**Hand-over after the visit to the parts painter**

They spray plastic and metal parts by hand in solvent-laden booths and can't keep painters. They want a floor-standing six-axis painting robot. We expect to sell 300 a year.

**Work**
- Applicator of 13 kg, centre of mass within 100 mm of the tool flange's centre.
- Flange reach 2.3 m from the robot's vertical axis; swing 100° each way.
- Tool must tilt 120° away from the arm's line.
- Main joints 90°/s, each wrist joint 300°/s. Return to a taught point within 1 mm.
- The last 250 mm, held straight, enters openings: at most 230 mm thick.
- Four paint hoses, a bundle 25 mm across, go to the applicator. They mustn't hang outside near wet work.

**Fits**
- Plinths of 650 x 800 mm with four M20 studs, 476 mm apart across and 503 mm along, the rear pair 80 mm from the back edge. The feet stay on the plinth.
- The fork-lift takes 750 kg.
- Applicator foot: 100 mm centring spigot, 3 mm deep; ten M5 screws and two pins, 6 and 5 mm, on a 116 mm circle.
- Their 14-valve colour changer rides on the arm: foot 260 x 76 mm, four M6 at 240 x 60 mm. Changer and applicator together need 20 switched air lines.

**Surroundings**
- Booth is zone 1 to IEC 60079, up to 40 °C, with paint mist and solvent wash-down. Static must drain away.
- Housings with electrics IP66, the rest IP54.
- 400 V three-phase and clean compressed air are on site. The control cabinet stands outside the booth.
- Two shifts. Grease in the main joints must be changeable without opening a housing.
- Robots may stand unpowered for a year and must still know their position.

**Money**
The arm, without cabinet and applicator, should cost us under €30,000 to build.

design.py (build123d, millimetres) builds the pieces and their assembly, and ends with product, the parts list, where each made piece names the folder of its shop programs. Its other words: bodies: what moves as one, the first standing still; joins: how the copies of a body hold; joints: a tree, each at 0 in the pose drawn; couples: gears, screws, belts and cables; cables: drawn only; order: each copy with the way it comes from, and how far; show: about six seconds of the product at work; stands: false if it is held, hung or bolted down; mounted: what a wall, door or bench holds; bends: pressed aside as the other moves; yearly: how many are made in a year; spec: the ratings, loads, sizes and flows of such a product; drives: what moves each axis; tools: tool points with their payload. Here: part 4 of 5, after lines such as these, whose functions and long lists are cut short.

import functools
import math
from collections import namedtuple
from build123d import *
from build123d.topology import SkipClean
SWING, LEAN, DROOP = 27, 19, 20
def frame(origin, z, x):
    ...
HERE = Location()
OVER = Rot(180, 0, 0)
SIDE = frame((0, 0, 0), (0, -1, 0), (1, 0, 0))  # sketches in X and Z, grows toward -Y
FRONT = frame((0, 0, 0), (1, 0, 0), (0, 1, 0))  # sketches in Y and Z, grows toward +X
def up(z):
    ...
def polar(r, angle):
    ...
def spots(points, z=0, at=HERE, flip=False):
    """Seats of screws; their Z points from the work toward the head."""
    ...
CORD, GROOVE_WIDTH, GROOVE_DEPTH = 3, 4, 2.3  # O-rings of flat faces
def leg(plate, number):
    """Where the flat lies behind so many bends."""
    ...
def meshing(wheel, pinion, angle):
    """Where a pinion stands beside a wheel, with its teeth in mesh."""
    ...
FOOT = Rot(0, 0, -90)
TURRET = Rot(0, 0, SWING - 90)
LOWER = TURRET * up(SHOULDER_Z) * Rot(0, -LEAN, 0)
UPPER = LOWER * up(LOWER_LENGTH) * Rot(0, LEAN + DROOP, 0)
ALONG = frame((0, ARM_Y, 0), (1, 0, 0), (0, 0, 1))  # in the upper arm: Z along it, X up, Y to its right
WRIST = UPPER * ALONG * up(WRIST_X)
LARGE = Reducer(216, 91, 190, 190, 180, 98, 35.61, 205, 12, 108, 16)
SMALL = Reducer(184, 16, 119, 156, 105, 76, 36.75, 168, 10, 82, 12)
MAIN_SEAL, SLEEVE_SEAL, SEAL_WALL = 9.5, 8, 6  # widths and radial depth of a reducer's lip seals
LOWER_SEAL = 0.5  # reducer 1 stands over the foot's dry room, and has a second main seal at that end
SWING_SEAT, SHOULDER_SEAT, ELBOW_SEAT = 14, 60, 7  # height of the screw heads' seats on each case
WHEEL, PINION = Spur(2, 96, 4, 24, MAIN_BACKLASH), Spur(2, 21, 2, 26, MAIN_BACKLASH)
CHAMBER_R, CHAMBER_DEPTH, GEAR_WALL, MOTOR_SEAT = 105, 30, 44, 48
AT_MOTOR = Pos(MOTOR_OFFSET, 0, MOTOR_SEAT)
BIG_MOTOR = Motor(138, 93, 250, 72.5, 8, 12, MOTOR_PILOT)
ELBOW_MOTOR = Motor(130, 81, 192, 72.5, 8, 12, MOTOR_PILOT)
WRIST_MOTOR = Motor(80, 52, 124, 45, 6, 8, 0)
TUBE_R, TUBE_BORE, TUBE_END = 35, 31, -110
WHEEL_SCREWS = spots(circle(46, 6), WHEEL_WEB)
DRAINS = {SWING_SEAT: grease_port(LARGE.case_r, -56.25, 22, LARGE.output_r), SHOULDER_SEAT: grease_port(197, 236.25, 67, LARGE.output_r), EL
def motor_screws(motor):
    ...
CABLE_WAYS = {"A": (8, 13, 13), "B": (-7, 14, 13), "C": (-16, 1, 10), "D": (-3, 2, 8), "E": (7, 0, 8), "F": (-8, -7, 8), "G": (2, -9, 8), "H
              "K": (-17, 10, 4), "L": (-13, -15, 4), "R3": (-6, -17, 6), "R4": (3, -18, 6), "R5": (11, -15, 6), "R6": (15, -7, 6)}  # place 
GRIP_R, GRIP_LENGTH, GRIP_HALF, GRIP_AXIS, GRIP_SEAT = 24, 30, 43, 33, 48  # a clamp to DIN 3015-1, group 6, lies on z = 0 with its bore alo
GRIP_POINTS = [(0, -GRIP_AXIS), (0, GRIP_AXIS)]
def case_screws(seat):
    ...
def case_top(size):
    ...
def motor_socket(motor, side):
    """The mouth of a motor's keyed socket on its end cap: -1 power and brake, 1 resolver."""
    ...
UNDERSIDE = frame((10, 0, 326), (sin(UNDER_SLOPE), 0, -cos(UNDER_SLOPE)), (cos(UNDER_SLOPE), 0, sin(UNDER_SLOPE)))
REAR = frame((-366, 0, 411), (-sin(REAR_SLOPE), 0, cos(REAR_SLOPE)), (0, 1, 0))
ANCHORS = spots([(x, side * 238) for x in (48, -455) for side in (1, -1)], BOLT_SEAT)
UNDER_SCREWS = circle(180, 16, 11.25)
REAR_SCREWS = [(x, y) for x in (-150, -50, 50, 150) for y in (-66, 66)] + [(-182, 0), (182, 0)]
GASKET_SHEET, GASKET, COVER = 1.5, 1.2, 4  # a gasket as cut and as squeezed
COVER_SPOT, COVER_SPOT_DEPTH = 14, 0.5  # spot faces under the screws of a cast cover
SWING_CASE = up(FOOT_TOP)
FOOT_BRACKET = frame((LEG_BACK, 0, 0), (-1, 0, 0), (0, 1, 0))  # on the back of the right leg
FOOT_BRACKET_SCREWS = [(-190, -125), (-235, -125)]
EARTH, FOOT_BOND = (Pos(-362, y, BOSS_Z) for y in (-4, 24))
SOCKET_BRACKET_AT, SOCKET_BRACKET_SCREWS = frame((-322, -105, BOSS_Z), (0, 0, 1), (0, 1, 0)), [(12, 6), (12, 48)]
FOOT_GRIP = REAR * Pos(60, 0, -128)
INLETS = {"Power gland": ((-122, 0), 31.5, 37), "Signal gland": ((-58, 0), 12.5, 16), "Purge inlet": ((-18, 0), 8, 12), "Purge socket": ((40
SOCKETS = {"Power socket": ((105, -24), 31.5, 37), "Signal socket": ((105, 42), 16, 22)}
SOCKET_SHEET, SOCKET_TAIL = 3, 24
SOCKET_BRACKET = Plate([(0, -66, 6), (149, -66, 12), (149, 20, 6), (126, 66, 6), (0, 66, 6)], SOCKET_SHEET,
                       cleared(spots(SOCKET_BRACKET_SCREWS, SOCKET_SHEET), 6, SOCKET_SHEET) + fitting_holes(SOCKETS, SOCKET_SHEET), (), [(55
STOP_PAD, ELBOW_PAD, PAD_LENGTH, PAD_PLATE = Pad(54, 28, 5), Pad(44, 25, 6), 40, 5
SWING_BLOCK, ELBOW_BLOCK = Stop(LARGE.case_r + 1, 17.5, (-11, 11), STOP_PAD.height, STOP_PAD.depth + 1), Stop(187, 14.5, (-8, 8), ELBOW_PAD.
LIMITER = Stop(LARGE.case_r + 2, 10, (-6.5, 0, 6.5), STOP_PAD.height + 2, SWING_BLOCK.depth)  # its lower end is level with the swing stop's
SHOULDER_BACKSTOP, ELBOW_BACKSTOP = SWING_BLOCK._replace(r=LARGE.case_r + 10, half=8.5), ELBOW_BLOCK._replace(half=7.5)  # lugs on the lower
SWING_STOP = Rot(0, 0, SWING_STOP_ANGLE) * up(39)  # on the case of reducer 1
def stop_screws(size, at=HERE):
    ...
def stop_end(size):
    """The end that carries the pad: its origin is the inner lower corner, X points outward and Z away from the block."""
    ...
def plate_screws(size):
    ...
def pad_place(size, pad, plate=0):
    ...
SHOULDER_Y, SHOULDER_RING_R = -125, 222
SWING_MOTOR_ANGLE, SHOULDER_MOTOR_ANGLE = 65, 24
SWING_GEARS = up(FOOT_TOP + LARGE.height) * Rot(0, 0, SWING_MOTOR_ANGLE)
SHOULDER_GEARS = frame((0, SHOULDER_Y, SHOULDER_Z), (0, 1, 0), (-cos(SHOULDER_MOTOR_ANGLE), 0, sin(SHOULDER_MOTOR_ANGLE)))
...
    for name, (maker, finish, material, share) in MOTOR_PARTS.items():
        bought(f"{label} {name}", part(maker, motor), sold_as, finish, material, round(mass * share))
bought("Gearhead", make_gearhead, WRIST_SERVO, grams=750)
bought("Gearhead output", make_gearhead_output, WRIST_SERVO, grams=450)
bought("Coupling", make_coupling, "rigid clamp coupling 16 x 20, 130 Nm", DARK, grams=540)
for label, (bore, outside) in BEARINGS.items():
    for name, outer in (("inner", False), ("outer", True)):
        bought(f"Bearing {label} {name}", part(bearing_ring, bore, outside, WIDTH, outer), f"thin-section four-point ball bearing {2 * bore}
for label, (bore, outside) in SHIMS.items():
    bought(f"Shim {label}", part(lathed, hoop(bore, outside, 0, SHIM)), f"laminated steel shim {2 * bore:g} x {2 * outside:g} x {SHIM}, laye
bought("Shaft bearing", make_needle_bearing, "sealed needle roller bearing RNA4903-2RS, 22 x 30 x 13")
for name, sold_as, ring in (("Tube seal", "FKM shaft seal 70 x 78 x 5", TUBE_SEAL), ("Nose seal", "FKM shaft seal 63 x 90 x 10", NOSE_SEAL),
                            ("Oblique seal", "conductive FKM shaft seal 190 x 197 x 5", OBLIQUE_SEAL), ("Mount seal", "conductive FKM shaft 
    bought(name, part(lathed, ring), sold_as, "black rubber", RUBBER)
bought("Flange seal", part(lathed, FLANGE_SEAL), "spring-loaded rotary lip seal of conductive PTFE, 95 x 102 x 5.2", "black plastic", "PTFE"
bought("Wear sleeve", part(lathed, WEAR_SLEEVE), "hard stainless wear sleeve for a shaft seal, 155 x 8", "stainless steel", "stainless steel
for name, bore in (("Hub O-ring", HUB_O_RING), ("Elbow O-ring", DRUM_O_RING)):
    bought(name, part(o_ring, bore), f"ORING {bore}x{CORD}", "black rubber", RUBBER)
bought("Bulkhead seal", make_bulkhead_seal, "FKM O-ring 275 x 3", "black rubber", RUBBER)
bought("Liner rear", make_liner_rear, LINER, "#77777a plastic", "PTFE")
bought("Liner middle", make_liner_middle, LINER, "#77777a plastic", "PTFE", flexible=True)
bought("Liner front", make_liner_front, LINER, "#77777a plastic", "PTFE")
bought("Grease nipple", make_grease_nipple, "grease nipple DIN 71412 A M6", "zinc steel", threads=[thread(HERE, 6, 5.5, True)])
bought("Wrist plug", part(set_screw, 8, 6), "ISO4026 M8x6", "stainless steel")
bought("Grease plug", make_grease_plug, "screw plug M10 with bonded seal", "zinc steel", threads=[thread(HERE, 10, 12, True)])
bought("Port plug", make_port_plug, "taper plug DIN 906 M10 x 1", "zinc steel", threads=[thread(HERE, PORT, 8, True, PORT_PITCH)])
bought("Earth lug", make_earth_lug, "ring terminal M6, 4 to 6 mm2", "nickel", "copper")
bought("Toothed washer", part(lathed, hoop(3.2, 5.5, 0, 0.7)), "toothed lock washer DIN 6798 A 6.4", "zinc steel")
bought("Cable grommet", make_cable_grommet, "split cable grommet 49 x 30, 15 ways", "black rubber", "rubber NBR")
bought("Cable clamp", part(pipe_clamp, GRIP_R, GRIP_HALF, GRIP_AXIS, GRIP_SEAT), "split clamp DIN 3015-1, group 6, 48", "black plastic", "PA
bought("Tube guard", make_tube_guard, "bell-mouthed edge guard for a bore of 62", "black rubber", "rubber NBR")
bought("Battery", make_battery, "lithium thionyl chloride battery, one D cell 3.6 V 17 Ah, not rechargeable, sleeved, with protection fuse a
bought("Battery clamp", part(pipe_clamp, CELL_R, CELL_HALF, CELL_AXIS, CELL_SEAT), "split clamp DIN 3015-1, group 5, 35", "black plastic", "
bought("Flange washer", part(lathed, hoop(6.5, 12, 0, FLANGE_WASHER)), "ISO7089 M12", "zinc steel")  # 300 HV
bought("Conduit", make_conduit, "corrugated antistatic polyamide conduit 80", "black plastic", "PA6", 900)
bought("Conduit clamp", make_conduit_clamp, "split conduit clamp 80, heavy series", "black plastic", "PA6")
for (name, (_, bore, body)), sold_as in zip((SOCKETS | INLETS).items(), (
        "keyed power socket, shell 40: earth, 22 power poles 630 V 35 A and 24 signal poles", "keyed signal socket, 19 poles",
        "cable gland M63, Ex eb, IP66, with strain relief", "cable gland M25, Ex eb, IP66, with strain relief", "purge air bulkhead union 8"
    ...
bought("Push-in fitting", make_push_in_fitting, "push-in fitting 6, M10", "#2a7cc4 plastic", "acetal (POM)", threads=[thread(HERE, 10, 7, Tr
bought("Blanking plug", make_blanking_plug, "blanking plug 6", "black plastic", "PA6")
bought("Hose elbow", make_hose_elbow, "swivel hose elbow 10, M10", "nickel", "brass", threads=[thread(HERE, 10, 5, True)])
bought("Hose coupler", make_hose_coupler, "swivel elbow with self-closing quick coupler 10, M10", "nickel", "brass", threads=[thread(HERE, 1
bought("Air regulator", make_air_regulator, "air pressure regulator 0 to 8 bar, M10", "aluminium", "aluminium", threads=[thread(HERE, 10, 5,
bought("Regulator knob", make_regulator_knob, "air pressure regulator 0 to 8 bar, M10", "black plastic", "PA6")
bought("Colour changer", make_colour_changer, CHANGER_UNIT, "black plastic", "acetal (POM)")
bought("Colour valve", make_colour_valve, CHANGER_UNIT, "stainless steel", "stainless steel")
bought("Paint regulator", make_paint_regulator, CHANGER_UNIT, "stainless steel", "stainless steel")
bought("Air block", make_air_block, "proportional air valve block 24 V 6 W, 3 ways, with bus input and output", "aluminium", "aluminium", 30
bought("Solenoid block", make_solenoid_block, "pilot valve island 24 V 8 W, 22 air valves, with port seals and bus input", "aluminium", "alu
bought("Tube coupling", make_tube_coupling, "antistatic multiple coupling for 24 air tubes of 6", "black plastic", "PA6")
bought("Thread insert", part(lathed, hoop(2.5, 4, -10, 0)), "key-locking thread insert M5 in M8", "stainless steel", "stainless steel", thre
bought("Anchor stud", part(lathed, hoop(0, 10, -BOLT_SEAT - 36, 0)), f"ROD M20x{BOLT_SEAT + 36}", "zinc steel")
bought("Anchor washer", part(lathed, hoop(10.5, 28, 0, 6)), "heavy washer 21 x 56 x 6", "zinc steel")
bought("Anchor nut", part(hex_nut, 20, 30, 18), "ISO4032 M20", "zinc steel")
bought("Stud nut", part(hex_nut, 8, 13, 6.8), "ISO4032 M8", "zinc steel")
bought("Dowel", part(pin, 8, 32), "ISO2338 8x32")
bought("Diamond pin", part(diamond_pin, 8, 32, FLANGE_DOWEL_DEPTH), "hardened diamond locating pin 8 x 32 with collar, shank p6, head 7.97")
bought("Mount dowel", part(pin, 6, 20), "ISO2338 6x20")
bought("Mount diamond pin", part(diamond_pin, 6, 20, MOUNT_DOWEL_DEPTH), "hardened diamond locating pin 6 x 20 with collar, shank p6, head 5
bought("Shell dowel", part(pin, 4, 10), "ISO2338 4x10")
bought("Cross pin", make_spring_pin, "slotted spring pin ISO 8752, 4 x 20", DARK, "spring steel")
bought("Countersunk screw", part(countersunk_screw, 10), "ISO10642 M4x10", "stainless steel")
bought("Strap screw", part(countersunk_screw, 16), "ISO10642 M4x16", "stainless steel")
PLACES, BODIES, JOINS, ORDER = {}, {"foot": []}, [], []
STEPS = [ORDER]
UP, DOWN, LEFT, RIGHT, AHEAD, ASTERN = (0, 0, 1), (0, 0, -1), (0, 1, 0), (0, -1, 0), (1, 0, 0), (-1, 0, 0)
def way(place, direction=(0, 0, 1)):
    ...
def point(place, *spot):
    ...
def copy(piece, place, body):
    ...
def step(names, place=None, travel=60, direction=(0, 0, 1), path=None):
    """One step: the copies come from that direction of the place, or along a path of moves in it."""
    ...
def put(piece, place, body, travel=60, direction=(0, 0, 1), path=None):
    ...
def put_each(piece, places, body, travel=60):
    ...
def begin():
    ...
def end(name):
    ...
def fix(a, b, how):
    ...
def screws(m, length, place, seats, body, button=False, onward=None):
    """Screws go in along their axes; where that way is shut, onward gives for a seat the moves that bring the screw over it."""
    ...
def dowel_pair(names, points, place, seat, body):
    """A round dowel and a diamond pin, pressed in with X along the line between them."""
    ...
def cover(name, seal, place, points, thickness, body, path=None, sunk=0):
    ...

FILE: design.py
def ring_cover(name, seal, place, points, thickness, body):
    put(seal, place * up(CORD / 2 - GROOVE_DEPTH), body)
    put(name, place, body)
    screws(6, {4: 12, 5: 16}[thickness], place, spots(points, thickness), body, button=True)


def earth_screw(place, body, lugs=1):
    """One toothed washer bites the bare seat, and one locks the screw, which goes in with contact grease. Returns the mouths of its lugs."""
    seats = [place * up(0.7 + k) * Rot(0, 0, 180 * k) for k in range(lugs)]
    put("Toothed washer", place, body, 250)
    for seat in seats:
        put("Earth lug", seat, body, 250)
    put("Toothed washer", place * up(0.7 + lugs), body, 250)
    screws(6, 12, place, [up(1.4 + lugs)], body, onward=lambda seat: [(0, 0, 250)])
    return [seat * Pos(22, 0, 3) for seat in seats]


def port_plug(ports, place, body):
    put("Port plug", place * ports[0].at, body, 20)


def fitting(name, place, spot, thickness):
    put(name, place * Pos(*spot, thickness), "foot", 30)
    put(f"{name} nut", place * Pos(*spot), "foot", 30, (0, 0, -1))


def grip(name, place, travel):
    """A clamp of the harness, with its grommet turned as the cables lie."""
    body, start = HARNESS[name][0]
    begin()
    clamp_name = put("Cable clamp", place, body)
    fix(put("Cable grommet", start, body, 40), clamp_name, "clamp")
    step(end(f"{name} clamp"), place, travel)
    screws(6, 60, place, spots(GRIP_POINTS, GRIP_SEAT), body)


def shim(label, place, body, direction=(0, 0, -1)):
    put(f"Shim {label}", place, body, 60, direction)


def bearing(label, place, inner, outer, direction=(0, 0, -1), travel=60):
    return step([copy(f"{label} inner", place, inner), copy(f"{label} outer", place, outer)], place, travel, direction)


def clamp(place, body):
    name = put("Conduit clamp", place, body)
    screws(8, 65, place, clamp_screws(HERE), body)
    return name


def stop(name, size, place, body):
    put(name, place, body)
    screws(12, 50, place, stop_screws(size), body)


def padded(name, size, place, body, plate_name, pad_name, pad):
    """A stop block with its plate and pad, built aside."""
    begin()
    put(name, place, body)
    plate = put(plate_name, place * stop_end(size), body, 20)
    put_each("Countersunk screw", [place * stop_end(size) * p for p in plate_screws(size)], body, 15)
    fix(step([copy(pad_name, place * pad_place(size, pad, PAD_PLATE), body)], place * stop_end(size), 20)[0], plate, "glue")
    step(end(name.lower()), place)
    screws(12, 50, place, stop_screws(size), body)


def reducer(axis, label, case, case_at, output_at, input_at, gears, fixed, moving):
    """A reducer with its centre wheel, built aside. The sleeve's seal lies at the end that faces away from the gear case."""
    size = LARGE if label == "Large" else SMALL
    main_seals, sleeve_seal = [case_top(size) - MAIN_SEAL, *[LOWER_SEAL] * (axis == 1)], LOWER_SEAL if axis == 1 else size.height - SLEEVE_SEAL
    begin()
    step([copy(case, case_at, fixed), *[copy(f"{label} reducer seal", case_at * up(z), fixed) for z in main_seals], copy(f"{label} reducer output", output_at, moving),
          copy(f"{label} sleeve seal", output_at * up(sleeve_seal), moving), copy(f"{label} reducer input", input_at, f"wheel {axis}")])
    put("Centre wheel", gears, f"wheel {axis}")
    screws(6, 20, gears, WHEEL_SCREWS, f"wheel {axis}")
    fix(put("Tube seal", gears, f"wheel {axis}", 20), f"Centre wheel-{axis}", "press")
    return end(f"reducer {axis}")


def cable_tube(axis, body, casting):
    begin()
    tube = put("Cable tube", GEARS[axis], body)
    for mouth_at in (up(GEAR_WALL), up(TUBE_END) * OVER):
        fix(put("Tube guard", GEARS[axis] * mouth_at, body, 20), tube, "press")
    step(end(f"cable tube {axis}"), GEARS[axis], 60, DOWN)
    fix(tube, casting, "press")


def main_motor(axis, label, motor, gears, body, path, onward=None):
    at, turned_by = gears * AT_MOTOR, gears * meshing(WHEEL, PINION, 0)
    begin()
    names = step([copy(f"{label} {p}", turned_by * up(MOTOR_SEAT) if p == "rotor" else at, f"rotor {axis}" if p == "rotor" else body) for p in MOTOR_PARTS])
    fix(put("Motor pinion", turned_by, f"rotor {axis}", 40, (0, 0, -1)), names[2], "press")  # it is heated and shrunk on, with no force on the motor
    step(end(f"motor {axis}"), HERE, path=path)
    screws(motor.bolt, 25, at, motor_screws(motor), body, onward=onward)


def moves(place, *vectors):
    return [(place * Pos(*v)).position - place.position for v in vectors]


def through_seam(seat):
    """From beside motor 1 out of the turret's opening."""
    return [(0, 0, 270), tuple((Rot(0, 0, -SWING_MOTOR_ANGLE) * Pos(0, 420, 0)).position)]


def laid(runs, across):
    """The way of the harness: for each of its runs, (body, frame) at each station. A frame's Z points along the cables, and it is carried round their bends without twist."""
    frames, before, across = {}, None, Vector(across)
    for name, stations in runs.items():
        for body, place, spot, heading in stations:
            ahead = ((place * Pos(*heading)).position - place.position).normalized()
            before = before or ahead
            across -= (before + ahead) * (across.dot(ahead) / (1 + before.dot(ahead)))
            frames.setdefault(name, []).append((body, frame((place * Pos(*spot)).position, ahead, across)))
            before = ahead
    return frames


def gripped(body, place):
    return [(body, place, (side * GRIP_LENGTH / 2, 0, GRIP_AXIS), AHEAD) for side in (-1, 1)]


def tubed(body, axis, sense):
    """Through a cable tube, toward its motor's side or away from it."""
    return [(body, GEARS[axis], (0, 0, z), (0, 0, sense)) for z in (TUBE_END, GEAR_WALL)[::sense]]


GEARS = {1: TURRET * SWING_GEARS, 2: TURRET * SHOULDER_GEARS, 3: LOWER * ELBOW_GEARS}
# Between two clamps the harness has 690 to 880 to take a joint's turn, which twists it by less than 180 degrees a metre
HARNESS = laid({"foot": gripped("foot", FOOT * FOOT_GRIP),
                "axis 1": [("foot", FOOT, (-257, 137, 302), (1, -0.05, -0.35)), ("foot", FOOT, (-108, 17, 341), (1, 0.05, 0.1)), *tubed("turret", 1, 1)],
                "turret": gripped("turret", TURRET * TURRET_GRIP),
                "axis 2": [("turret", TURRET, (-16, -12, 848), (0.5, -0.3, 1)), *tubed("turret", 2, -1), ("lower arm", LOWER, (4, -298, 72), UP)],
                "hub": gripped("lower arm", LOWER * ARM_GRIPS[0]),
                "shaft": gripped("lower arm", LOWER * ARM_GRIPS[1]),
                "axis 3": [("lower arm", LOWER, (96, -310, 880), UP), ("lower arm", LOWER, (70, -300, 1015), (-1, 0.15, 1)), *tubed("lower arm", 3, -1),
                           ("upper arm", UPPER, (-60, -10, -39), (-1, 0, -0.7)), ("upper arm", UPPER, (-125, -34, -55), (-1, -0.75, 0.65))],
                "housing": gripped("upper arm", UPPER * HOUSING_GRIP),
                "motors": [("upper arm", UPPER, (-85, -25, 68), (1, 0.45, 0))]}, way(FOOT * FOOT_GRIP, (0, 1, 0)))

# Foot and axis 1
put("Foot", FOOT, "foot")
put_each("Anchor stud", [FOOT * p * up(36) for p in ANCHORS], "foot", 70)
put_each("Anchor washer", [FOOT * p for p in ANCHORS], "foot", 40)
put_each("Anchor nut", [FOOT * p * up(6) for p in ANCHORS], "foot", 35)
step(reducer(1, "Large", "Swing case", FOOT * SWING_CASE, GEARS[1] * up(-LARGE.height), GEARS[1] * up(-LARGE.height), GEARS[1], "foot", "turret"), FOOT)
screws(12, 35, FOOT * SWING_CASE, case_screws(SWING_SEAT), "foot")
port_plug(DRAINS[SWING_SEAT], FOOT * SWING_CASE, "foot")
padded("Swing stop", SWING_BLOCK, FOOT * SWING_CASE * SWING_STOP, "foot", "Swing pad plate", "Stop pad", STOP_PAD)
begin()
put("Turret", TURRET, "turret")
cable_tube(1, "turret", "Turret-1")
for place in LIMITERS:
    stop("Swing limiter", LIMITER, TURRET * place, "turret")
fix(put("Stop pad", TURRET * LIMITERS[0] * up(LIMITER.height) * OVER * pad_place(LIMITER, STOP_PAD), "turret", 30), "Swing limiter-1", "glue")  # the other meets the stop's own pad
step(end("turret"), TURRET, 160)
screws(16, 120, TURRET, SWING_BOLTS, "turret")
main_motor(1, "Main motor", BIG_MOTOR, GEARS[1], "turret", moves(TURRET, (0, 0, 115), (0, 420, 0)), through_seam)
port_plug(SWING_FILL, TURRET, "turret")

# Axis 2
cable_tube(2, "turret", "Turret-1")
step(reducer(2, "Large", "Shoulder case", TURRET * SHOULDER_CASE, LOWER * Pos(0, SHOULDER_Y, 0) * SIDE, GEARS[2] * OVER, GEARS[2], "turret", "lower arm"), GEARS[2], 160, (0, 0, -1))
screws(12, 80, TURRET * SHOULDER_CASE, case_screws(SHOULDER_SEAT), "turret")
main_motor(2, "Main motor", BIG_MOTOR, GEARS[2], "turret", moves(TURRET, (0, 420, 0)))
port_plug(DRAINS[SHOULDER_SEAT], TURRET * SHOULDER_CASE, "turret")
port_plug(SHOULDER_FILL, TURRET, "turret")
TURRET_LUGS = earth_screw(TURRET * TURRET_BOND, "turret", 2)
put("Measuring board", TURRET * BOARD, "turret", 350)
screws(3, 8, TURRET * BOARD, spots(BOARD_SCREWS, BOARD_THICKNESS), "turret")
BATTERY = TURRET * CELL_CLAMP * up(CELL_AXIS) * FRONT
begin()
fix(put("Battery clamp", TURRET * CELL_CLAMP, "turret"), put("Battery", BATTERY, "turret"), "clamp")
step(end("battery"), TURRET * CELL_CLAMP, 350)
screws(6, 50, TURRET * CELL_CLAMP, CELL_SCREWS, "turret")
begin()
put("Lower arm", LOWER, "lower arm")
for name, pad, lug, size in (("Stop pad", STOP_PAD, SHOULDER_LUG, SHOULDER_BACKSTOP), ("Elbow pad", ELBOW_PAD, ELBOW_LUG, ELBOW_BACKSTOP)):
    fix(put(name, LOWER * lug * pad_place(size, pad), "lower arm", 30), "Lower arm-1", "glue")
step(end("lower arm"), LOWER, 120, (0, -1, 0))
put("Hub bolt ring", LOWER * HUB_SEAT, "lower arm", 160)
screws(LARGE.output_bolt, 55, LOWER, HUB_BOLTS, "lower arm")
HUB_LUGS = earth_screw(LOWER * HUB_SEAT * HUB_BOND, "lower arm", 2)

# Axis 3
cable_tube(3, "lower arm", "Lower arm-1")
step(reducer(3, "Small", "Elbow case", LOWER * ELBOW_CASE, UPPER * CUP * up(-SMALL.height), GEARS[3] * OVER, GEARS[3], "lower arm", "upper arm"), GEARS[3], 160, (0, 0, -1))
screws(10, 25, LOWER * ELBOW_CASE, case_screws(ELBOW_SEAT), "lower arm")
main_motor(3, "Elbow motor", ELBOW_MOTOR, GEARS[3], "lower arm", moves(LOWER, (0, -60, 0), (0, 0, -20), (0, -220, 0)))
port_plug(DRAINS[ELBOW_SEAT], LOWER * ELBOW_CASE, "lower arm")
port_plug(ELBOW_FILL, LOWER, "lower arm")
put("Arm housing", UPPER, "upper arm", 120, (0, 1, 0))
put("Elbow bolt ring", UPPER * CUP_SEAT, "upper arm", 200)
screws(SMALL.output_bolt, 45, UPPER, CUP_BOLTS, "upper arm")
CUP_LUGS = earth_screw(UPPER * CUP_SEAT * CUP_BOND, "upper arm")
padded("Elbow stop", ELBOW_BLOCK, UPPER * ELBOW_STOP, "upper arm", "Elbow pad plate", "Elbow pad", ELBOW_PAD)

# Wrist motors, forearm and shafts
ARM = UPPER * ALONG
dowel_pair(("Dowel", "Diamond pin"), FLANGE_DOWELS, ARM * up(HOUSING_FRONT - FLANGE_DOWEL_DEPTH), "Arm housing-1", "upper arm")
put("Bulkhead seal", ARM * up(HOUSING_FRONT + CORD / 2 - GROOVE_DEPTH), "upper arm", 30)
begin()
put("Bulkhead", ARM * up(HOUSING_FRONT), "upper arm")
for axis in RINGS:
    at = ARM * wrist_motor_place(axis)
    names = step([*[copy(f"Wrist motor {p}", at, f"rotor {axis}" if p == "rotor" else "upper arm") for p in MOTOR_PARTS], copy("Gearhead", at, "upper arm"), copy("Gearhead output", at, f"shaft {axis}")], at, 120)
    screws(6, 16, at, motor_screws(WRIST_MOTOR), "upper arm")
    fix(put("Coupling", ARM * Pos(*shaft_spot(axis), COUPLING_START), f"shaft {axis}", 40), names[-1], "clamp")
step(end("wrist motors"), ARM, 150)
begin()
put("Forearm", UPPER, "upper arm")
for axis in RINGS:
    for k in (2, 1):
        fix(put("Shaft bearing", ARM * Pos(*shaft_spot(axis), pinion_x(axis) - PINION_GAP - k * SHAFT_BEARING[2]), "upper arm", 90), "Forearm-1", "press")
fix(put("Nose seal", WRIST, "upper arm", 80), "Forearm-1", "press")
put("Grease nipple", UPPER * NIPPLE, "upper arm", 15)
step(end("forearm"), UPPER, 150, AHEAD)  # on flange sealant
put_each("Flange washer", [UPPER * p for p in FLANGE_SEATS], "upper arm", 1000)
screws(12, 50, UPPER, [p * up(FLANGE_WASHER) for p in FLANGE_SEATS], "upper arm", onward=lambda seat: [(0, 0, 1000)])

for number, axis in enumerate(RINGS, 1):
    at, body = ARM * up(pinion_x(axis)) * meshing(RINGS[axis], RING_PINION, SHAFT_ANGLE[axis]), f"shaft {axis}"
    begin()
    pinion = put("Pinion shaft", at, body)
    shaft = put(f"Shaft {axis}", at, body, 40, (0, 0, -1))
    fix(pinion, shaft, "press")
    fix(put("Cross pin", at * CROSS_PIN * up(-SHAFT_R), body, 25), shaft, "press")
    fix(shaft, f"Coupling-{number}", "clamp")
    step(end(f"shaft {axis}"), ARM, 900)


def wrist_half(at, wedge, wedge_body, ring, idler):
    """One oblique joint, from its half of the middle wedge outward."""
    joint, back = at * SLANT, (0, 0, -1)
    begin()
    shell = put("Middle shell", at, "middle wedge")
    fix(bearing("Bearing 110", joint * up(BACK), idler, "middle wedge")[1], shell, "press")
    put("Sync bevel", joint, wedge_body, 40, back)
    fix(put("Oblique seal", joint, "middle wedge", 20, back), shell, "press")
    shim("160", joint * up(FACE), wedge_body)
    inner, outer = bearing("Bearing 160", joint * up(BACK), "middle wedge", wedge_body)
    fix(inner, shell, "press")
    put(ring, joint, "middle wedge", 30, back)
    screws(3, 14, joint, SPIGOT_SCREWS, "middle wedge")
    step([copy("Shim 110", joint * up(FACE), idler)], HERE, path=moves(joint, (0, 0, 3.3)) + moves(at, (0, 0, 150)))
    step([copy("Idler bevel", joint, idler)], HERE, path=moves(joint, (0, 0, 3.6)) + moves(at, (0, 0, 37), (8, 0, 9), (0, 0, 100)))
    shim("110", joint * up(BACK - SHIM), idler)
    put("Roll wheel", joint, idler, 30, back)
    screws(3, 10, joint, IDLER_SCREWS, idler)
    shim("160", joint * up(BACK - SHIM), wedge_body)
    fix(outer, step([copy(wedge, at, wedge_body)], joint, 60, back)[0], "press")
    screws(3, 10, joint, RIM_SCREWS, wedge_body)


def strap_screws(at):
    for seat in STRAP_SCREWS:
        put("Strap screw", at * seat, "middle wedge", 20)


# Wrist
dowel_pair(("Mount dowel", "Mount diamond pin"), MOUNT_DOWELS, ARM * up(NOSE - MOUNT_DOWEL_DEPTH), "Forearm-1", "upper arm")
TIP, BEHIND = WRIST * FAR, (0, 0, -1)
begin()
wrist_half(WRIST, "Inner wedge", "inner wedge", "Bend wheel", "idler 1")
for dowel in put_each("Shell dowel", [WRIST * p * up(-5) for p in SHELL_DOWELS], "middle wedge", 15):
    fix(dowel, "Middle shell-1", "press")
SLACK = LUG_FLANK + 0.5  # a fitter's stud in its first hole holds each strap so far inward until the outer half is on
straps = [step([copy("Strap", WRIST * p * SIDE * up(-STRAP_T / 2), "middle wedge")], WRIST * p, path=[(0, 0, -SLACK), (40, 0, 0)])[0] for p in STRAPS]
step(end("inner half"))
wrist_half(TIP, "Outer wedge", "outer wedge", "Clamp ring", "idler 2")
step(end("outer half"), WRIST, 40)
STEPS[-1][-1]["aside"] = {name: [round(-SLACK * v, 3) for v in way(WRIST * p)] for name, p in zip(straps, STRAPS)}
strap_screws(TIP)  # the halves meet on flange sealant
strap_screws(WRIST)  # in place of the fitter's studs
for place, body in ((WRIST * INNER_PLUG, "inner wedge"), (WRIST * MIDDLE_PLUG, "middle wedge"), (TIP * MIDDLE_PLUG, "middle wedge"), (TIP * OUTER_PLUG, "outer wedge")):
    put("Wrist plug", place, body, 15)
fix(put("Wear sleeve", WRIST, "inner wedge", 30, BEHIND), "Inner wedge-1", "press")
begin()
put("Bend pinion", WRIST, "ring 5")
put("Roll pinion", WRIST, "ring 6", 100)
shim("80", WRIST * up(-110), "ring 6")
bearing("Bearing 80", WRIST * up(-118), "ring 6", "ring 5")
shim("110", WRIST * up(MOUNT_X + WIDTH), "ring 5")
fix(bearing("Bearing 110", WRIST * up(MOUNT_X), "ring 5", "inner wedge")[1], "Inner wedge-1", "press")
step(end("input rings"), WRIST, 70, BEHIND)
begin()
put("Wrist mount", WRIST, "upper arm")
fix(put("Mount seal", WRIST, "upper arm", 20), "Wrist mount-1", "press")
for ring, seat in zip(bearing("Bearing 150", WRIST * up(MOUNT_X), "inner wedge", "upper arm"), ("Inner wedge-1", "Wrist mount-1")):
    fix(ring, seat, "press")
step(end("mount"), WRIST, 80, BEHIND)
put("Bearing washer", WRIST, "inner wedge", 60, BEHIND)
shim("110", WRIST * up(MOUNT_X - SHIM), "ring 5")
shim("80", WRIST * up(-118 - SHIM), "ring 6")
for axis, body, m, length, seats in ((4, "inner wedge", 4, 30, RING_4_SCREWS), (5, "ring 5", 3, 12, RING_5_SCREWS), (6, "ring 6", 3, 14, RING_6_SCREWS)):
    put(f"Ring gear {axis}", WRIST, body, 60, BEHIND)
    screws(m, length, WRIST, seats, body)
put("Tool bevel", TIP, "flange", 40, BEHIND)
shim("90", TIP * up(TOOL_BEARING + WIDTH), "flange")
fix(bearing("Bearing 90", TIP * up(TOOL_BEARING), "flange", "outer wedge")[1], "Outer wedge-1", "press")
shim("90", TIP * up(TOOL_BEARING - SHIM), "flange")
begin()
put("Nose ring", TIP, "outer wedge")
fix(put("Flange seal", TIP, "outer wedge", 20), "Nose ring-1", "press")
step(end("nose ring"), TIP, 20, BEHIND)
screws(3, 8, TIP, NOSE_SCREWS, "outer wedge")
begin()
put("Tool flange", TIP, "flange")
put_each("Thread insert", [TIP * p for p in TOOL_HOLES], "flange", 15)
step(end("flange"), TIP, 20, BEHIND)
screws(3, 16, TIP, TOOL_SCREWS, "flange")
step([copy("Liner rear", WRIST, "ring 6"), copy("Liner middle", WRIST, "middle wedge"), copy("Liner front", TIP, "flange")], WRIST, 400)
fix(put("Bore sleeve", TIP, "flange", 30, BEHIND), "Tool flange-1", "press")
step(end("wrist"), WRIST, 90)
screws(5, 16, WRIST, MOUNT_SCREWS, "upper arm", onward=lambda seat: [(0, 0, 320)])

# Harness
SOCKET_WALL = FOOT * SOCKET_BRACKET_AT * leg(SOCKET_BRACKET, 1)
begin()
put("Socket bracket", FOOT * SOCKET_BRACKET_AT, "foot")
for name, (spot, _, _) in SOCKETS.items():
    fitting(name, SOCKET_WALL, spot, SOCKET_SHEET)
step(end("sockets"), FOOT, path=[(0, 0, 30), (310, 0, 0), (0, 0, -200)])
screws(6, 12, FOOT * SOCKET_BRACKET_AT, spots(SOCKET_BRACKET_SCREWS, SOCKET_SHEET), "foot", onward=lambda seat: [(0, 0, 250)])
FOOT_LUGS = [earth_screw(FOOT * place, "foot")[0] for place in (EARTH, FOOT_BOND)]
for name, place, travel in (("foot", FOOT * FOOT_GRIP, 140), ("turret", TURRET * TURRET_GRIP, 320), ("hub", LOWER * ARM_GRIPS[0], 140), ("shaft", LOWER * ARM_GRIPS[1], 150), ("housing", UPPER * HOUSING_GRIP, 170)):
    grip(name, place, travel)

# Covers
cover("Underside plate", "Underside gasket", FOOT * UNDERSIDE, UNDER_SCREWS, COVER, "foot")
PANEL = FOOT * REAR * up(GASKET)
put("Rear gasket", FOOT * REAR, "foot")
begin()
put("Rear cover", PANEL, "foot")
for name, (spot, _, _) in INLETS.items():
    fitting(name, PANEL, spot, COVER)
step(end("rear panel"), PANEL)
screws(6, 12, PANEL, spots(REAR_SCREWS, COVER), "foot", button=True)
cover("Turret cover", "Turret gasket", TURRET * SEAM, SEAM_SCREWS, DOME_FLANGE, "turret", sunk=COVER_SPOT_DEPTH)
ring_cover("Hub cover", "Hub O-ring", LOWER * HUB_FACE, HUB_SCREWS, HUB_COVER_T, "lower arm")
ring_cover("Elbow cover", "Elbow O-ring", LOWER * DRUM_FACE, DRUM_SCREWS, COVER, "lower arm")
put_each("Grease plug", [LOWER * DRUM_FACE * p for p in DRUM_PLUGS], "lower arm", 20)
cover("Long cover", "Long gasket", LOWER * LONG_FACE, LONG_SCREWS, LONG_FLANGE, "lower arm", [(0, 0, 30), (-400, 0, 0)], sunk=COVER_SPOT_DEPTH)
VALVES = LOWER * VALVE_FACE * up(GASKET)
put("Valve gasket", LOWER * VALVE_FACE, "lower arm")
begin()
put("Valve plate", VALVES, "lower arm")
put("Solenoid block", VALVES, "lower arm", 60, BEHIND)
screws(5, 16, VALVES, ISLAND_SCREWS, "lower arm")
step(end("valve plate"), VALVES)
screws(6, 20, VALVES, spots(VALVE_SCREWS, VALVE_PLATE_T), "lower arm", button=True)
put("Blanking gasket", VALVES * BLANK, "lower arm")
put("Blanking plate", VALVES * BLANK * up(GASKET), "lower arm")
screws(5, 12, VALVES * BLANK, spots(BLANK_POINTS, GASKET + BLANK_T), "lower arm")
HATCH_AT = cover("Hatch cover", "Hatch gasket", UPPER * HATCH, HATCH_SCREWS, HATCH_T, "upper arm")
BAY_AT = cover("Bay plate", "Bay gasket", UPPER * BAY, BAY_SCREWS, HATCH_T, "upper arm")

# Process equipment
put("Box gasket", VALVES * BOX_SEAT, "lower arm")
begin()
put("Valve box", VALVES * BOX, "lower arm")
put("Air block", VALVES * BOX, "lower arm", 60, BEHIND)
put_each("Countersunk screw", [VALVES * BOX * p for p in AIR_BLOCK_SCREWS], "lower arm", 15)
for port in BOX_PORTS:
    put("Hose coupler" if port is BOX_PORTS[2] else "Hose elbow", VALVES * BOX * port, "lower arm", 20)
fix(*step([copy("Air regulator", VALVES * BOX * REGULATOR, "lower arm"), copy("Regulator knob", VALVES * BOX * REGULATOR * Pos(0, -4), "lower arm")], VALVES * BOX * REGULATOR, 20), "press")
step(end("valve box"), VALVES)
screws(5, 16, VALVES * BOX, BOX_SCREWS, "lower arm")
for outlet, plug in zip(*[put_each(name, [VALVES * p for p in FITTINGS], "lower arm", 25) for name in ("Push-in fitting", "Blanking plug")]):
    fix(plug, outlet, "press")  # the fitting's collet grips it
put("Tube coupling", HATCH_AT * TUBES, "upper arm")
screws(6, 16, HATCH_AT * TUBES, TUBES_SCREWS, "upper arm")
step([copy("Colour changer", BAY_AT * CHANGER, "upper arm"), copy("Paint regulator", BAY_AT * CHANGER * Pos(-80, 0), "upper arm"), *[copy("Colour valve", BAY_AT * CHANGER * p, "upper arm") for p in COLOUR_VALVES]], BAY_AT)
screws(6, 16, BAY_AT * CHANGER, CHANGER_SCREWS, "upper arm")
put("Hose guide", BAY_AT * GUIDE * Rot(0, 0, 180), "upper arm")
screws(6, 10, BAY_AT * GUIDE, spots(GUIDE_SCREWS, 3), "upper arm")
put("Stud nut", UPPER * STUD, "upper arm", 20)
screws(8, 25, UPPER, [STUD * up(14)], "upper arm")  # a locked stud, on which a protective sleeve is hung

# Hose guides
put("Foot bracket", FOOT * FOOT_BRACKET, "foot")
screws(8, 16, FOOT * FOOT_BRACKET, spots(FOOT_BRACKET_SCREWS, BRACKET_T), "foot")
FOOT_CLAMP_AT = FOOT * FOOT_BRACKET * leg(FOOT_HOSE_BRACKET, 1) * FOOT_CLAMP
clamp(FOOT_CLAMP_AT, "foot")
DROP = TURRET * HANGER
put("Drop arm", DROP, "turret")
screws(8, 20, DROP, spots(HANGER_SCREWS, BRACKET_T), "turret")
put("Side arm", DROP * SIDE_ARM_AT, "turret", 80)
screws(8, 16, DROP, spots(SIDE_ARM_SCREWS, 2 * BRACKET_T), "turret")
put("Guide bar", DROP * leg(DROP_ARM, 1) * GUIDE_AT, "turret", 20, BEHIND)
screws(6, 16, DROP * leg(DROP_ARM, 1) * GUIDE_AT, spots(SWIVEL_SCREWS, 0, flip=True), "turret")
begin()
put("Conduit", TURRET, "turret")
for place, end_way in ((LOWER_CLAMP_AT, AHEAD), (UPPER_CLAMP_AT, AHEAD)):
    fix("Conduit-1", put("Conduit clamp", TURRET * place, "turret", 60, end_way), "clamp")
step(end("conduit"), TURRET, path=[(0, 0, -20), (0, 500, 0)])
screws(8, 65, TURRET * LOWER_CLAMP_AT, clamp_screws(HERE), "turret", onward=lambda seat: [(0, 0, 42), (-400, 0, 0)])
screws(8, 65, TURRET * UPPER_CLAMP_AT, clamp_screws(HERE), "turret")
put("Arm bracket", LOWER * BRACKET_FACE, "lower arm", 30)
screws(8, 20, LOWER * BRACKET_FACE, spots(BRACKET_SCREWS, BRACKET_T), "lower arm")
ARM_CLAMP_AT = LOWER * BRACKET_FACE * leg(ARM_BRACKET, 1) * ARM_CLAMP
clamp(ARM_CLAMP_AT, "lower arm")
put("Clamp plate", LOWER * BACK_FACE, "lower arm")
screws(8, 20, LOWER * BACK_FACE, spots(BACK_SCREWS, HATCH_T), "lower arm")
for place in BACK_CLAMPS:
    clamp(LOWER * BACK_FACE * place, "lower arm")
for place in HATCH_CLAMPS:
    clamp(HATCH_AT * place, "upper arm")

# ---------------------------------------------------------------- Motion
JOINTS, COUPLES = [], []


def hinge(name, on, body, place, direction=(0, 0, 1), limits=None):
    JOINTS.append({"name": name, "type": "hinge", "on": on, "moves": body, "at": point(place), "axis": way(place, direction), **({"range": limits} if limits else {})})


def geared(follows, drive, ratio, between, unit=False):
    COUPLES.append({"follows": follows, "drive": drive, "ratio": ratio, "between": between, **({"unit": True} if unit else {})})


# A bare robot swings 150 degrees each way. The hose guide would meet the foot at 120.5, so with it two limiters touch at 115.3,
# which leaves a pad half its length to give. The range given for axis 1 is that of the robot with its hose guide
SWING_LIMIT = 115
hinge("axis 1", "foot", "turret", GEARS[1], limits=[-SWING_LIMIT - SWING, SWING_LIMIT - SWING])
hinge("axis 2", "turret", "lower arm", GEARS[2], limits=[-65 + LEAN, 135 + LEAN])
hinge("axis 3", "lower arm", "upper arm", GEARS[3], BEHIND, [-80 - LEAN - DROOP, 70 - LEAN - DROOP])
hinge("axis 4", "upper arm", "inner wedge", WRIST * up(MOUNT_X + WIDTH / 2), limits=[-720, 720])
hinge("axis 5", "inner wedge", "middle wedge", WRIST * SLANT, limits=[-720, 720])
hinge("axis 5 outer", "middle wedge", "outer wedge", TIP * SLANT, BEHIND)
hinge("axis 6", "outer wedge", "flange", TIP * up(TOOL_BEARING + WIDTH / 2), BEHIND, [-460, 460])
SPUR_RATIO = WHEEL.teeth / PINION.teeth
for axis, body, label, size, number, sense in ((1, "turret", "Large", LARGE, 1, 1), (2, "turret", "Large", LARGE, 2, 1), (3, "lower arm", "Small", SMALL, 1, -1)):
    hinge(f"wheel {axis}", body, f"wheel {axis}", GEARS[axis])
    hinge(f"rotor {axis}", body, f"rotor {axis}", GEARS[axis] * AT_MOTOR)
    geared(f"wheel {axis}", f"axis {axis}", sense * size.ratio, [f"{label} reducer input-{number}", f"{label} reducer output-{number}"], unit=True)
    geared(f"rotor {axis}", f"wheel {axis}", -SPUR_RATIO, [f"Motor pinion-{axis}", f"Centre wheel-{axis}"])
hinge("ring 5", "inner wedge", "ring 5", WRIST * up(MOUNT_X + WIDTH / 2))
hinge("ring 6", "inner wedge", "ring 6", WRIST * up(-114))
hinge("idler 1", "inner wedge", "idler 1", WRIST * SLANT)
hinge("idler 2", "outer wedge", "idler 2", TIP * SLANT, BEHIND)
# The wrist is a differential: shafts 5 and 6 also turn with axis 4, and shaft 6 with axis 5; each couple names only its main leader
BEND_RATIO, ROLL_RATIO = BEND_WHEEL.teeth / BEND_PINION.teeth, ROLL_WHEEL.teeth / ROLL_PINION.teeth
geared("axis 5 outer", "axis 5", -1, ["Sync bevel-2", "Sync bevel-1"])
geared("ring 5", "axis 5", BEND_RATIO, ["Bend pinion-1", "Bend wheel-1"])
geared("idler 2", "axis 6", 1 / ROLL_RATIO, ["Roll wheel-2", "Tool bevel-1"])
geared("idler 1", "idler 2", 1, ["Idler bevel-1", "Idler bevel-2"])
geared("ring 6", "idler 1", ROLL_RATIO, ["Roll pinion-1", "Roll wheel-1"])
for number, (axis, ring) in enumerate(((4, "axis 4"), (5, "ring 5"), (6, "ring 6")), 1):
    hinge(f"shaft {axis}", "upper arm", f"shaft {axis}", ARM * Pos(*shaft_spot(axis), pinion_x(axis) + SHAFT_END / 2))
    hinge(f"rotor {axis}", "upper arm", f"rotor {axis}", ARM * Pos(*shaft_spot(axis), HOUSING_FRONT))
    geared(f"shaft {axis}", ring, -RINGS[axis].teeth / RING_PINION.teeth, [f"Pinion shaft-{number}", f"Ring gear {axis}-1"])
    geared(f"rotor {axis}", f"shaft {axis}", GEARHEAD_RATIO, [f"Wrist motor rotor-{number}", f"Gearhead output-{number}"], unit=True)


def drive(axis, motor, number, newton_metres, ratio, limit, speed, **more):
    """Rated torque: the motor's, through the gearing at 85 %, up to the controller's limit. That limit is the peak."""
    rated = min(round(newton_metres * ratio * 0.85), limit)
    return {"joint": f"axis {axis}", "by": [f"{motor} winding-{number}", f"{motor} rotor-{number}"], "rated": rated, "peak": limit, "speed": speed, "brake": True, **more}


WRIST_RATIO = {axis: GEARHEAD_RATIO * ring.teeth / RING_PINION.teeth for axis, ring in RINGS.items()}
DRIVES = [drive(1, "Main motor", 1, 17.5, LARGE.ratio * SPUR_RATIO, 3000, 100), drive(2, "Main motor", 2, 17.5, LARGE.ratio * SPUR_RATIO, 5500, 100),
          drive(3, "Elbow motor", 1, 7, SMALL.ratio * SPUR_RATIO, 1800, 100), drive(4, "Wrist motor", 1, 2.4, WRIST_RATIO[4], 120, 465),
          drive(5, "Wrist motor", 2, 2.4, WRIST_RATIO[5] * BEND_RATIO, 120, 350, **{"with": "axis 4"}), drive(6, "Wrist motor", 3, 2.4, WRIST_RATIO[6], 50, 535, **{"with": "axis 4"})]

# ---------------------------------------------------------------- Cables, but for the conduits
# The drives, fuses, brake outputs, both stop channels and the purge unit are in the controller's cabinet, outside the fenced booth; its floor cables enter the foot by Ex glands, and plug in inside it.
# Rail 1: 400 V three-phase from six drives, through the power socket (35 A a pole). Each motor has one cable with three phases, earth, a brake pair and a pair for its thermal protector:
#   motors 1 and 2, 4 mm2, 27 A peak; motor 3, 1.5 mm2, 11 A peak; motors 4 to 6, 0.75 mm2, 5 A peak.
# Rail 2: 24 V, 4 A, for the six spring-applied brakes, from the cabinet's brake contactor, on the brake pairs.
# Rail 3: 24 V, 1 A, through the signal socket to the measuring board (J1), which excites and reads the six resolvers (J2 to J7).
#   It also feeds the air block and, from there, the pilot valves behind the valve plate, with their bus pair in the same cable.
# Rail 4: 8.2 V, 10 mA, intrinsically safe, from the purge unit's isolating barriers, through the blue purge socket to the pressure switch and to the outlet's flow switch.
# Everything on rails 1 to 3, their sockets too, lies in the purged room (IEC 60079-2, Ex pxb). The purge unit keeps these rails, the buses and the protectors' pairs cut off at all poles
#   until the flow switch has proved five changes of air, and cuts them all again when the pressure switch drops. The stop button cuts rails 1 and 2.
#   Only rail 4 and the battery stay live; the battery gives under 17 mA through its resistor, and two diodes keep it from being charged.
# Rail 5: 3.6 V from the battery (BT1), about 0.55 mA while rail 3 is off, so that 17 Ah last over three years of standstill. The board tests it under load, and warns over the bus.
# Purge air enters at the foot, is led to the arm housing, flows back past all six motors, and leaves by the relief valve. The motors' heat leaves through the castings.
# Earth: a green and yellow wire earths the foot, and a bonding wire of 4 mm2 goes on across axes 1 to 3. Bare seats carry it to forearm and wrist mount,
#   and the conductive seal in each wrist joint drains static charge from wedges and flange (under 1 megohm).
# Paint hoses, pilot air tubes and the applicator with its own earth wire are fitted for each job; they are left out, and the conduits are empty
CABLES = []
PURGE_END = (0, 10, 70)  # where the purge tube opens, in the arm housing
CONTACTS = COVER + 6  # where the leads end in a socket
BOARD_PLUGS = [(-58, 0)] + [(x, y) for x in (30, 56) for y in (-30, 0, 30)]
BATTERY_PLUG = (-62, -32)


def via(body, place, spot=(0, 0, 0), heading=UP):
    return [body, point(place, *spot), way(place, heading)]


def cable(d, finish, *stations):
    CABLES.append({"d": d, "finish": finish, "through": list(stations)})


def along(slot, *runs):
    """A cable's stations in its way through these runs of the harness."""
    return [via(body, place, CABLE_WAYS[slot][:2]) for run in runs for body, place in HARNESS[run]]

def from_socket(name, slot):
    """From the back of a socket in the foot, up through axis 1 and the turret's clamp."""
    (spot, bore, _), (u, v, _) = SOCKETS[name], CABLE_WAYS[slot]
    start = HARNESS["foot"][0][1]
    x, y, _ = (SOCKET_WALL.inverse() * start * Pos(u, v)).position - (SOCKET_WALL.inverse() * start).position
    spread = min(1, (bore - 10) / GRIP_R)
    return [via("foot", SOCKET_WALL * Pos(*spot), (x * spread, y * spread, z), DOWN) for z in (SOCKET_SHEET + 6, -SOCKET_TAIL)] + along(slot, *TO_TURRET)


TO_TURRET, TO_HUB, TO_HOUSING = ("foot", "axis 1", "turret"), ("axis 2", "hub"), ("shaft", "axis 3", "housing")


def to_plug(body, place, motor, side):
    return via(body, place * motor_socket(motor, side), heading=DOWN)


def from_board(number):
    return via("turret", TURRET * BOARD, (*BOARD_PLUGS[number], BOARD_THICKNESS))


def to_wrist_motor(axis, side, slot):
    return [*along(slot, *TO_HUB, *TO_HOUSING, "motors"), via("upper arm", ARM * wrist_motor_place(axis) * motor_socket(WRIST_MOTOR, side), heading=DOWN)]


POWER, SIGNAL, AIR, GREEN, SAFE = "#e2701c plastic", "#85888c plastic", "#2a7cc4 plastic", "#9ab52a plastic", "#7fc4e8 plastic"
MOTOR_AT = {axis: gears * AT_MOTOR for axis, gears in GEARS.items()}
cable(13, POWER, *from_socket("Power socket", "A"), via("turret", TURRET, (-42, 29, 884), (0.4, 0.3, 1)), via("turret", TURRET, (9, 60, 918), (1, 0.5, -0.1)), to_plug("turret", MOTOR_AT[1], BIG_MOTOR, -1))
cable(13, POWER, *from_socket("Power socket", "B"), via("turret", TURRET, (-95, 67, 835), (-0.25, 1, -0.05)), via("turret", TURRET, (-102, 183, 780), (-0.05, 1, 0.2)), via("turret", TURRET, (-103, 236, 851), (0, -0.1, 1)), to_plug("turret", MOTOR_AT[2], BIG_MOTOR, -1))
cable(10, POWER, *from_socket("Power socket", "C"), *along("C", *TO_HUB, "shaft"), to_plug("lower arm", MOTOR_AT[3], ELBOW_MOTOR, -1))
for axis, slot in zip(RINGS, "DEF"):
    cable(8, POWER, *from_socket("Power socket", slot), *to_wrist_motor(axis, -1, slot))
cable(8, AIR, *[via("foot", PANEL, (*INLETS["Purge inlet"][0], z), DOWN) for z in (CONTACTS, -35)], *along("G", *TO_TURRET, *TO_HUB, *TO_HOUSING, "motors"), via("upper arm", UPPER, PURGE_END, AHEAD))
BUS_IN, BUS_OUT = (VALVES * BOX * p for p in AIR_BLOCK_SOCKETS)
cable(6, SIGNAL, *from_socket("Signal socket", "J"), *along("J", *TO_HUB), via("lower arm", BUS_IN, (0, 0, -50)), via("lower arm", BUS_IN))
cable(6, SIGNAL, via("lower arm", BUS_OUT, heading=DOWN), via("lower arm", BUS_OUT, (0, 0, -70), DOWN), via("lower arm", VALVES * ISLAND_SOCKET, (0, 0, -10)), via("lower arm", VALVES * ISLAND_SOCKET))
for port, gap in ((BOX_PORTS[-1], 72 + AIR_BLOCK[2]), (REGULATOR, 72 - AIR_BLOCK[3])):  # supply to the air block, and from it to the regulator
    cable(6, AIR, via("lower arm", VALVES * BOX * port, (0, 0, -BOX_WALL), DOWN), via("lower arm", VALVES * BOX * port, (0, 0, -gap), DOWN))
cable(4, GREEN, *[via("foot", SOCKET_WALL * Pos(*SOCKETS["Power socket"][0]), (-21, 4, z), DOWN) for z in (SOCKET_SHEET + 6, -SOCKET_TAIL)], via("foot", FOOT_LUGS[0], heading=ASTERN))
cable(4, GREEN, via("foot", FOOT_LUGS[1], heading=AHEAD), via("foot", FOOT, (-318, 16, 298), (1, -0.3, 1)), *along("K", *TO_TURRET), via("turret", TURRET_LUGS[1], heading=ASTERN))
cable(4, GREEN, via("turret", TURRET_LUGS[0], heading=AHEAD), via("turret", TURRET, (-196, -55, 830), DOWN), via("turret", TURRET, (-118, -45, 712), (1, 0, -0.5)), *along("L", "turret", *TO_HUB),
      via("lower arm", LOWER, (-30, -290, 385), ASTERN), via("lower arm", LOWER, (-60, -290, 330), DOWN), via("lower arm", LOWER, (-60, -280, 115), DOWN), via("lower arm", HUB_LUGS[1], heading=ASTERN))
cable(4, GREEN, via("lower arm", HUB_LUGS[0], heading=AHEAD), via("lower arm", LOWER, (56, -282, 115)), *along("K", "hub", *TO_HOUSING), via("upper arm", UPPER, (-75, -55, 54), AHEAD), via("upper arm", CUP_LUGS[0], heading=ASTERN))
cable(9, SIGNAL, *from_socket("Signal socket", "H"), via("turret", TURRET, (41, 18, 836), (1, 0, 0.15)), via("turret", TURRET, (152, 0, 915), (0.3, 0, 1)), via("turret", TURRET * BOARD, (*BOARD_PLUGS[0], BOARD_THICKNESS), DOWN))
cable(3, SIGNAL, via("turret", BATTERY, (0, 0, -CELL_LENGTH / 2), DOWN), via("turret", TURRET, (160, -35, 900)), via("turret", TURRET * BOARD, (*BATTERY_PLUG, BOARD_THICKNESS), DOWN))
for name, aside in (("Pressure switch", 0), ("Purge outlet", 26)):
    (x, _), (socket, _) = INLETS[name][0], INLETS["Purge socket"][0]
    for side in (-1, 1):
        ends = [[via("foot", PANEL, (u, v, z), heading) for z in depths] for u, v, depths, heading in ((x, 1.6 * side, (CONTACTS, -20), DOWN), (socket + (1.6 if aside == 0 else -1.6), 1.6 * side, (-20, CONTACTS), UP))]
        cable(3, SAFE, *ends[0], via("foot", PANEL, ((x + socket) / 2, aside + 2 * side, -45 - aside / 4), ASTERN), *ends[1])
cable(6, SIGNAL, from_board(1), via("turret", TURRET, (55, 60, 935), (-0.5, 1, -0.4)), to_plug("turret", MOTOR_AT[1], BIG_MOTOR, 1))
cable(6, SIGNAL, from_board(3), via("turret", TURRET, (10, 130, 975), (-0.5, 1, -0.1)), via("turret", TURRET, (-55, 208, 955), ASTERN), to_plug("turret", MOTOR_AT[2], BIG_MOTOR, 1))
for k, (axis, number) in enumerate(zip((3, 4, 5, 6), (2, 4, 5, 6))):  # these leads hang in a loop, and enter the turret's clamp from below
    slot = f"R{axis}"
    loop = [from_board(number), via("turret", TURRET, (70 - 7 * k, -30, 900), DOWN), via("turret", TURRET, (52 - 7 * k, -55, 760), (-0.3, 0, -1)), via("turret", TURRET, (-16, -54, 672 + 7 * k), (-1, 0.05, 0.1)), *along(slot, "turret")]
    cable(6, SIGNAL, *loop, *([*along(slot, *TO_HUB, "shaft"), to_plug("lower arm", MOTOR_AT[3], ELBOW_MOTOR, 1)] if axis == 3 else to_wrist_motor(axis, 1, slot)))
COIL = VALVES * Pos(-54, 168, 92)  # the regulator's outlet tube, coiled until an applicator is fitted
cable(6, AIR, via("lower arm", VALVES * BOX * REGULATOR * REGULATOR_OUTLET), *[via("lower arm", COIL, (*polar(22, a), a / 55 - 4), (*polar(1, a + 90), 0)) for a in range(150, 601, 90)])


def through_clamp(body, place, way_round, along=0):
    return via(body, place, (along * way_round, 0, CLAMP_R), (way_round, 0, 0))


# The conduit's other lengths move with the joints, and are drawn smooth
SLEEVE = (2 * CONDUIT_R - 2, "black plastic")
cable(*SLEEVE, via("turret", TURRET * LOWER_CLAMP_AT, (26, 0, CLAMP_R), AHEAD), via("foot", FOOT, (60, 22, 232), (-1, -0.1, 0.05)), via("foot", FOOT, (-300, 0, 212), ASTERN), through_clamp("foot", FOOT_CLAMP_AT, 1, -26), through_clamp("foot", FOOT_CLAMP_AT, 1, 60))
cable(*SLEEVE, through_clamp("turret", TURRET * UPPER_CLAMP_AT, 1, 26), via("turret", TURRET, (-70, 360, 590), (-1, 0.05, 0.15)), via("turret", TURRET, (-290, 400, 870), (-0.4, 0, 1)),
      through_clamp("lower arm", ARM_CLAMP_AT, -1, -26), through_clamp("lower arm", ARM_CLAMP_AT, -1, 190))
for back, hatch, side in zip(BACK_CLAMPS, HATCH_CLAMPS[::-1], (0, 1)):
    cable(*SLEEVE, through_clamp("lower arm", LOWER * BACK_FACE * back, 1, -230), through_clamp("lower arm", LOWER * BACK_FACE * back, 1, 20), via("upper arm", UPPER, (-330 - 60 * side, -40, 116 * side - 100), (-0.15, 1, 0.25)),
          through_clamp("upper arm", HATCH_AT * hatch, -1, -120), through_clamp("upper arm", HATCH_AT * hatch, -1, 24))


@functools.cache
def shape(piece):
    return MAKERS[piece]()


def copies(piece):
    return [place * shape(piece) for place in PLACES[piece]]


if __name__ == "__main__":
    assembly = Compound(children=[
        *copies("Foot"),  # Foot
        *copies("Anchor stud"),  # Anchor stud
        *copies("Anchor washer"),  # Anchor washer
        *copies("Anchor nut"),  # Anchor nut
        *copies("Swing case"),  # Swing case
        *copies("Large reducer seal"),  # Large reducer seal
        *copies("Large reducer output"),  # Large reducer output
        *copies("Large sleeve seal"),  # Large sleeve seal
        *copies("Large reducer input"),  # Large reducer input
        *copies("Centre wheel"),  # Centre wheel
        *copies("Screw M6x20"),  # Screw M6x20
        *copies("Tube seal"),  # Tube seal
        *copies("Screw M12x35"),  # Screw M12x35
        *copies("Port plug"),  # Port plug
        *copies("Swing stop"),  # Swing stop
        *copies("Swing pad plate"),  # Swing pad plate
        *copies("Countersunk screw"),  # Countersunk screw
        *copies("Stop pad"),  # Stop pad
        *copies("Screw M12x50"),  # Screw M12x50
        *copies("Turret"),  # Turret
        *copies("Cable tube"),  # Cable tube
        *copies("Tube guard"),  # Tube guard
        *copies("Swing limiter"),  # Swing limiter
        *copies("Screw M16x120"),  # Screw M16x120
        *copies("Main motor frame"),  # Main motor frame
        *copies("Main motor winding"),  # Main motor winding
        *copies("Main motor rotor"),  # Main motor rotor
        *copies("Main motor brake"),  # Main motor brake
        *copies("Main motor resolver"),  # Main motor resolver
        *copies("Motor pinion"),  # Motor pinion
        *copies("Screw M8x25"),  # Screw M8x25
        *copies("Shoulder case"),  # Shoulder case
        *copies("Screw M12x80"),  # Screw M12x80
        *copies("Toothed washer"),  # Toothed washer
        *copies("Earth lug"),  # Earth lug
        *copies("Screw M6x12"),  # Screw M6x12
        *copies("Measuring board"),  # Measuring board
        *copies("Screw M3x8"),  # Screw M3x8
        *copies("Battery clamp"),  # Battery clamp
        *copies("Battery"),  # Battery
        *copies("Screw M6x50"),  # Screw M6x50
        *copies("Lower arm"),  # Lower arm
        *copies("Elbow pad"),  # Elbow pad
        *copies("Hub bolt ring"),  # Hub bolt ring
        *copies("Screw M16x55"),  # Screw M16x55
        *copies("Elbow case"),  # Elbow case
        *copies("Small reducer seal"),  # Small reducer seal
        *copies("Small reducer output"),  # Small reducer output
        *copies("Small sleeve seal"),  # Small sleeve seal
        *copies("Small reducer input"),  # Small reducer input
        *copies("Screw M10x25"),  # Screw M10x25
        *copies("Elbow motor frame"),  # Elbow motor frame
        *copies("Elbow motor winding"),  # Elbow motor winding
        *copies("Elbow motor rotor"),  # Elbow motor rotor
        *copies("Elbow motor brake"),  # Elbow motor brake
        *copies("Elbow motor resolver"),  # Elbow motor resolver
        *copies("Arm housing"),  # Arm housing
        *copies("Elbow bolt ring"),  # Elbow bolt ring
        *copies("Screw M12x45"),  # Screw M12x45
        *copies("Elbow stop"),  # Elbow stop
        *copies("Elbow pad plate"),  # Elbow pad plate
        *copies("Dowel"),  # Dowel
        *copies("Diamond pin"),  # Diamond pin
        *copies("Bulkhead seal"),  # Bulkhead seal
        *copies("Bulkhead"),  # Bulkhead
        *copies("Wrist motor frame"),  # Wrist motor frame
        *copies("Wrist motor winding"),  # Wrist motor winding
        *copies("Wrist motor rotor"),  # Wrist motor rotor
        *copies("Wrist motor brake"),  # Wrist motor brake
        *copies("Wrist motor resolver"),  # Wrist motor resolver
        *copies("Gearhead"),  # Gearhead
        *copies("Gearhead output"),  # Gearhead output

        *copies("Screw M6x16"),  # Screw M6x16
        *copies("Coupling"),  # Coupling
        *copies("Forearm"),  # Forearm
        *copies("Shaft bearing"),  # Shaft bearing
        *copies("Nose seal"),  # Nose seal
        *copies("Grease nipple"),  # Grease nipple
        *copies("Flange washer"),  # Flange washer
        *copies("Pinion shaft"),  # Pinion shaft
        *copies("Shaft 4"),  # Shaft 4
        *copies("Cross pin"),  # Cross pin
        *copies("Shaft 5"),  # Shaft 5
        *copies("Shaft 6"),  # Shaft 6
        *copies("Mount dowel"),  # Mount dowel
        *copies("Mount diamond pin"),  # Mount diamond pin
        *copies("Middle shell"),  # Middle shell
        *copies("Bearing 110 inner"),  # Bearing 110 inner
        *copies("Bearing 110 outer"),  # Bearing 110 outer
        *copies("Sync bevel"),  # Sync bevel
        *copies("Oblique seal"),  # Oblique seal
        *copies("Shim 160"),  # Shim 160
        *copies("Bearing 160 inner"),  # Bearing 160 inner
        *copies("Bearing 160 outer"),  # Bearing 160 outer
        *copies("Bend wheel"),  # Bend wheel
        *copies("Screw M3x14"),  # Screw M3x14
        *copies("Shim 110"),  # Shim 110
        *copies("Idler bevel"),  # Idler bevel
        *copies("Roll wheel"),  # Roll wheel
        *copies("Screw M3x10"),  # Screw M3x10
        *copies("Inner wedge"),  # Inner wedge
        *copies("Shell dowel"),  # Shell dowel
        *copies("Strap"),  # Strap
        *copies("Clamp ring"),  # Clamp ring
        *copies("Outer wedge"),  # Outer wedge
        *copies("Strap screw"),  # Strap screw
        *copies("Wrist plug"),  # Wrist plug
        *copies("Wear sleeve"),  # Wear sleeve
        *copies("Bend pinion"),  # Bend pinion
        *copies("Roll pinion"),  # Roll pinion
        *copies("Shim 80"),  # Shim 80
        *copies("Bearing 80 inner"),  # Bearing 80 inner
        *copies("Bearing 80 outer"),  # Bearing 80 outer
        *copies("Wrist mount"),  # Wrist mount
        *copies("Mount seal"),  # Mount seal
        *copies("Bearing 150 inner"),  # Bearing 150 inner
        *copies("Bearing 150 outer"),  # Bearing 150 outer
        *copies("Bearing washer"),  # Bearing washer
        *copies("Ring gear 4"),  # Ring gear 4
        *copies("Screw M4x30"),  # Screw M4x30
        *copies("Ring gear 5"),  # Ring gear 5
        *copies("Screw M3x12"),  # Screw M3x12
        *copies("Ring gear 6"),  # Ring gear 6
        *copies("Tool bevel"),  # Tool bevel
        *copies("Shim 90"),  # Shim 90
        *copies("Bearing 90 inner"),  # Bearing 90 inner
        *copies("Bearing 90 outer"),  # Bearing 90 outer
        *copies("Nose ring"),  # Nose ring
        *copies("Flange seal"),  # Flange seal
        *copies("Tool flange"),  # Tool flange
        *copies("Thread insert"),  # Thread insert
        *copies("Screw M3x16"),  # Screw M3x16
        *copies("Liner rear"),  # Liner rear
        *copies("Liner middle"),  # Liner middle
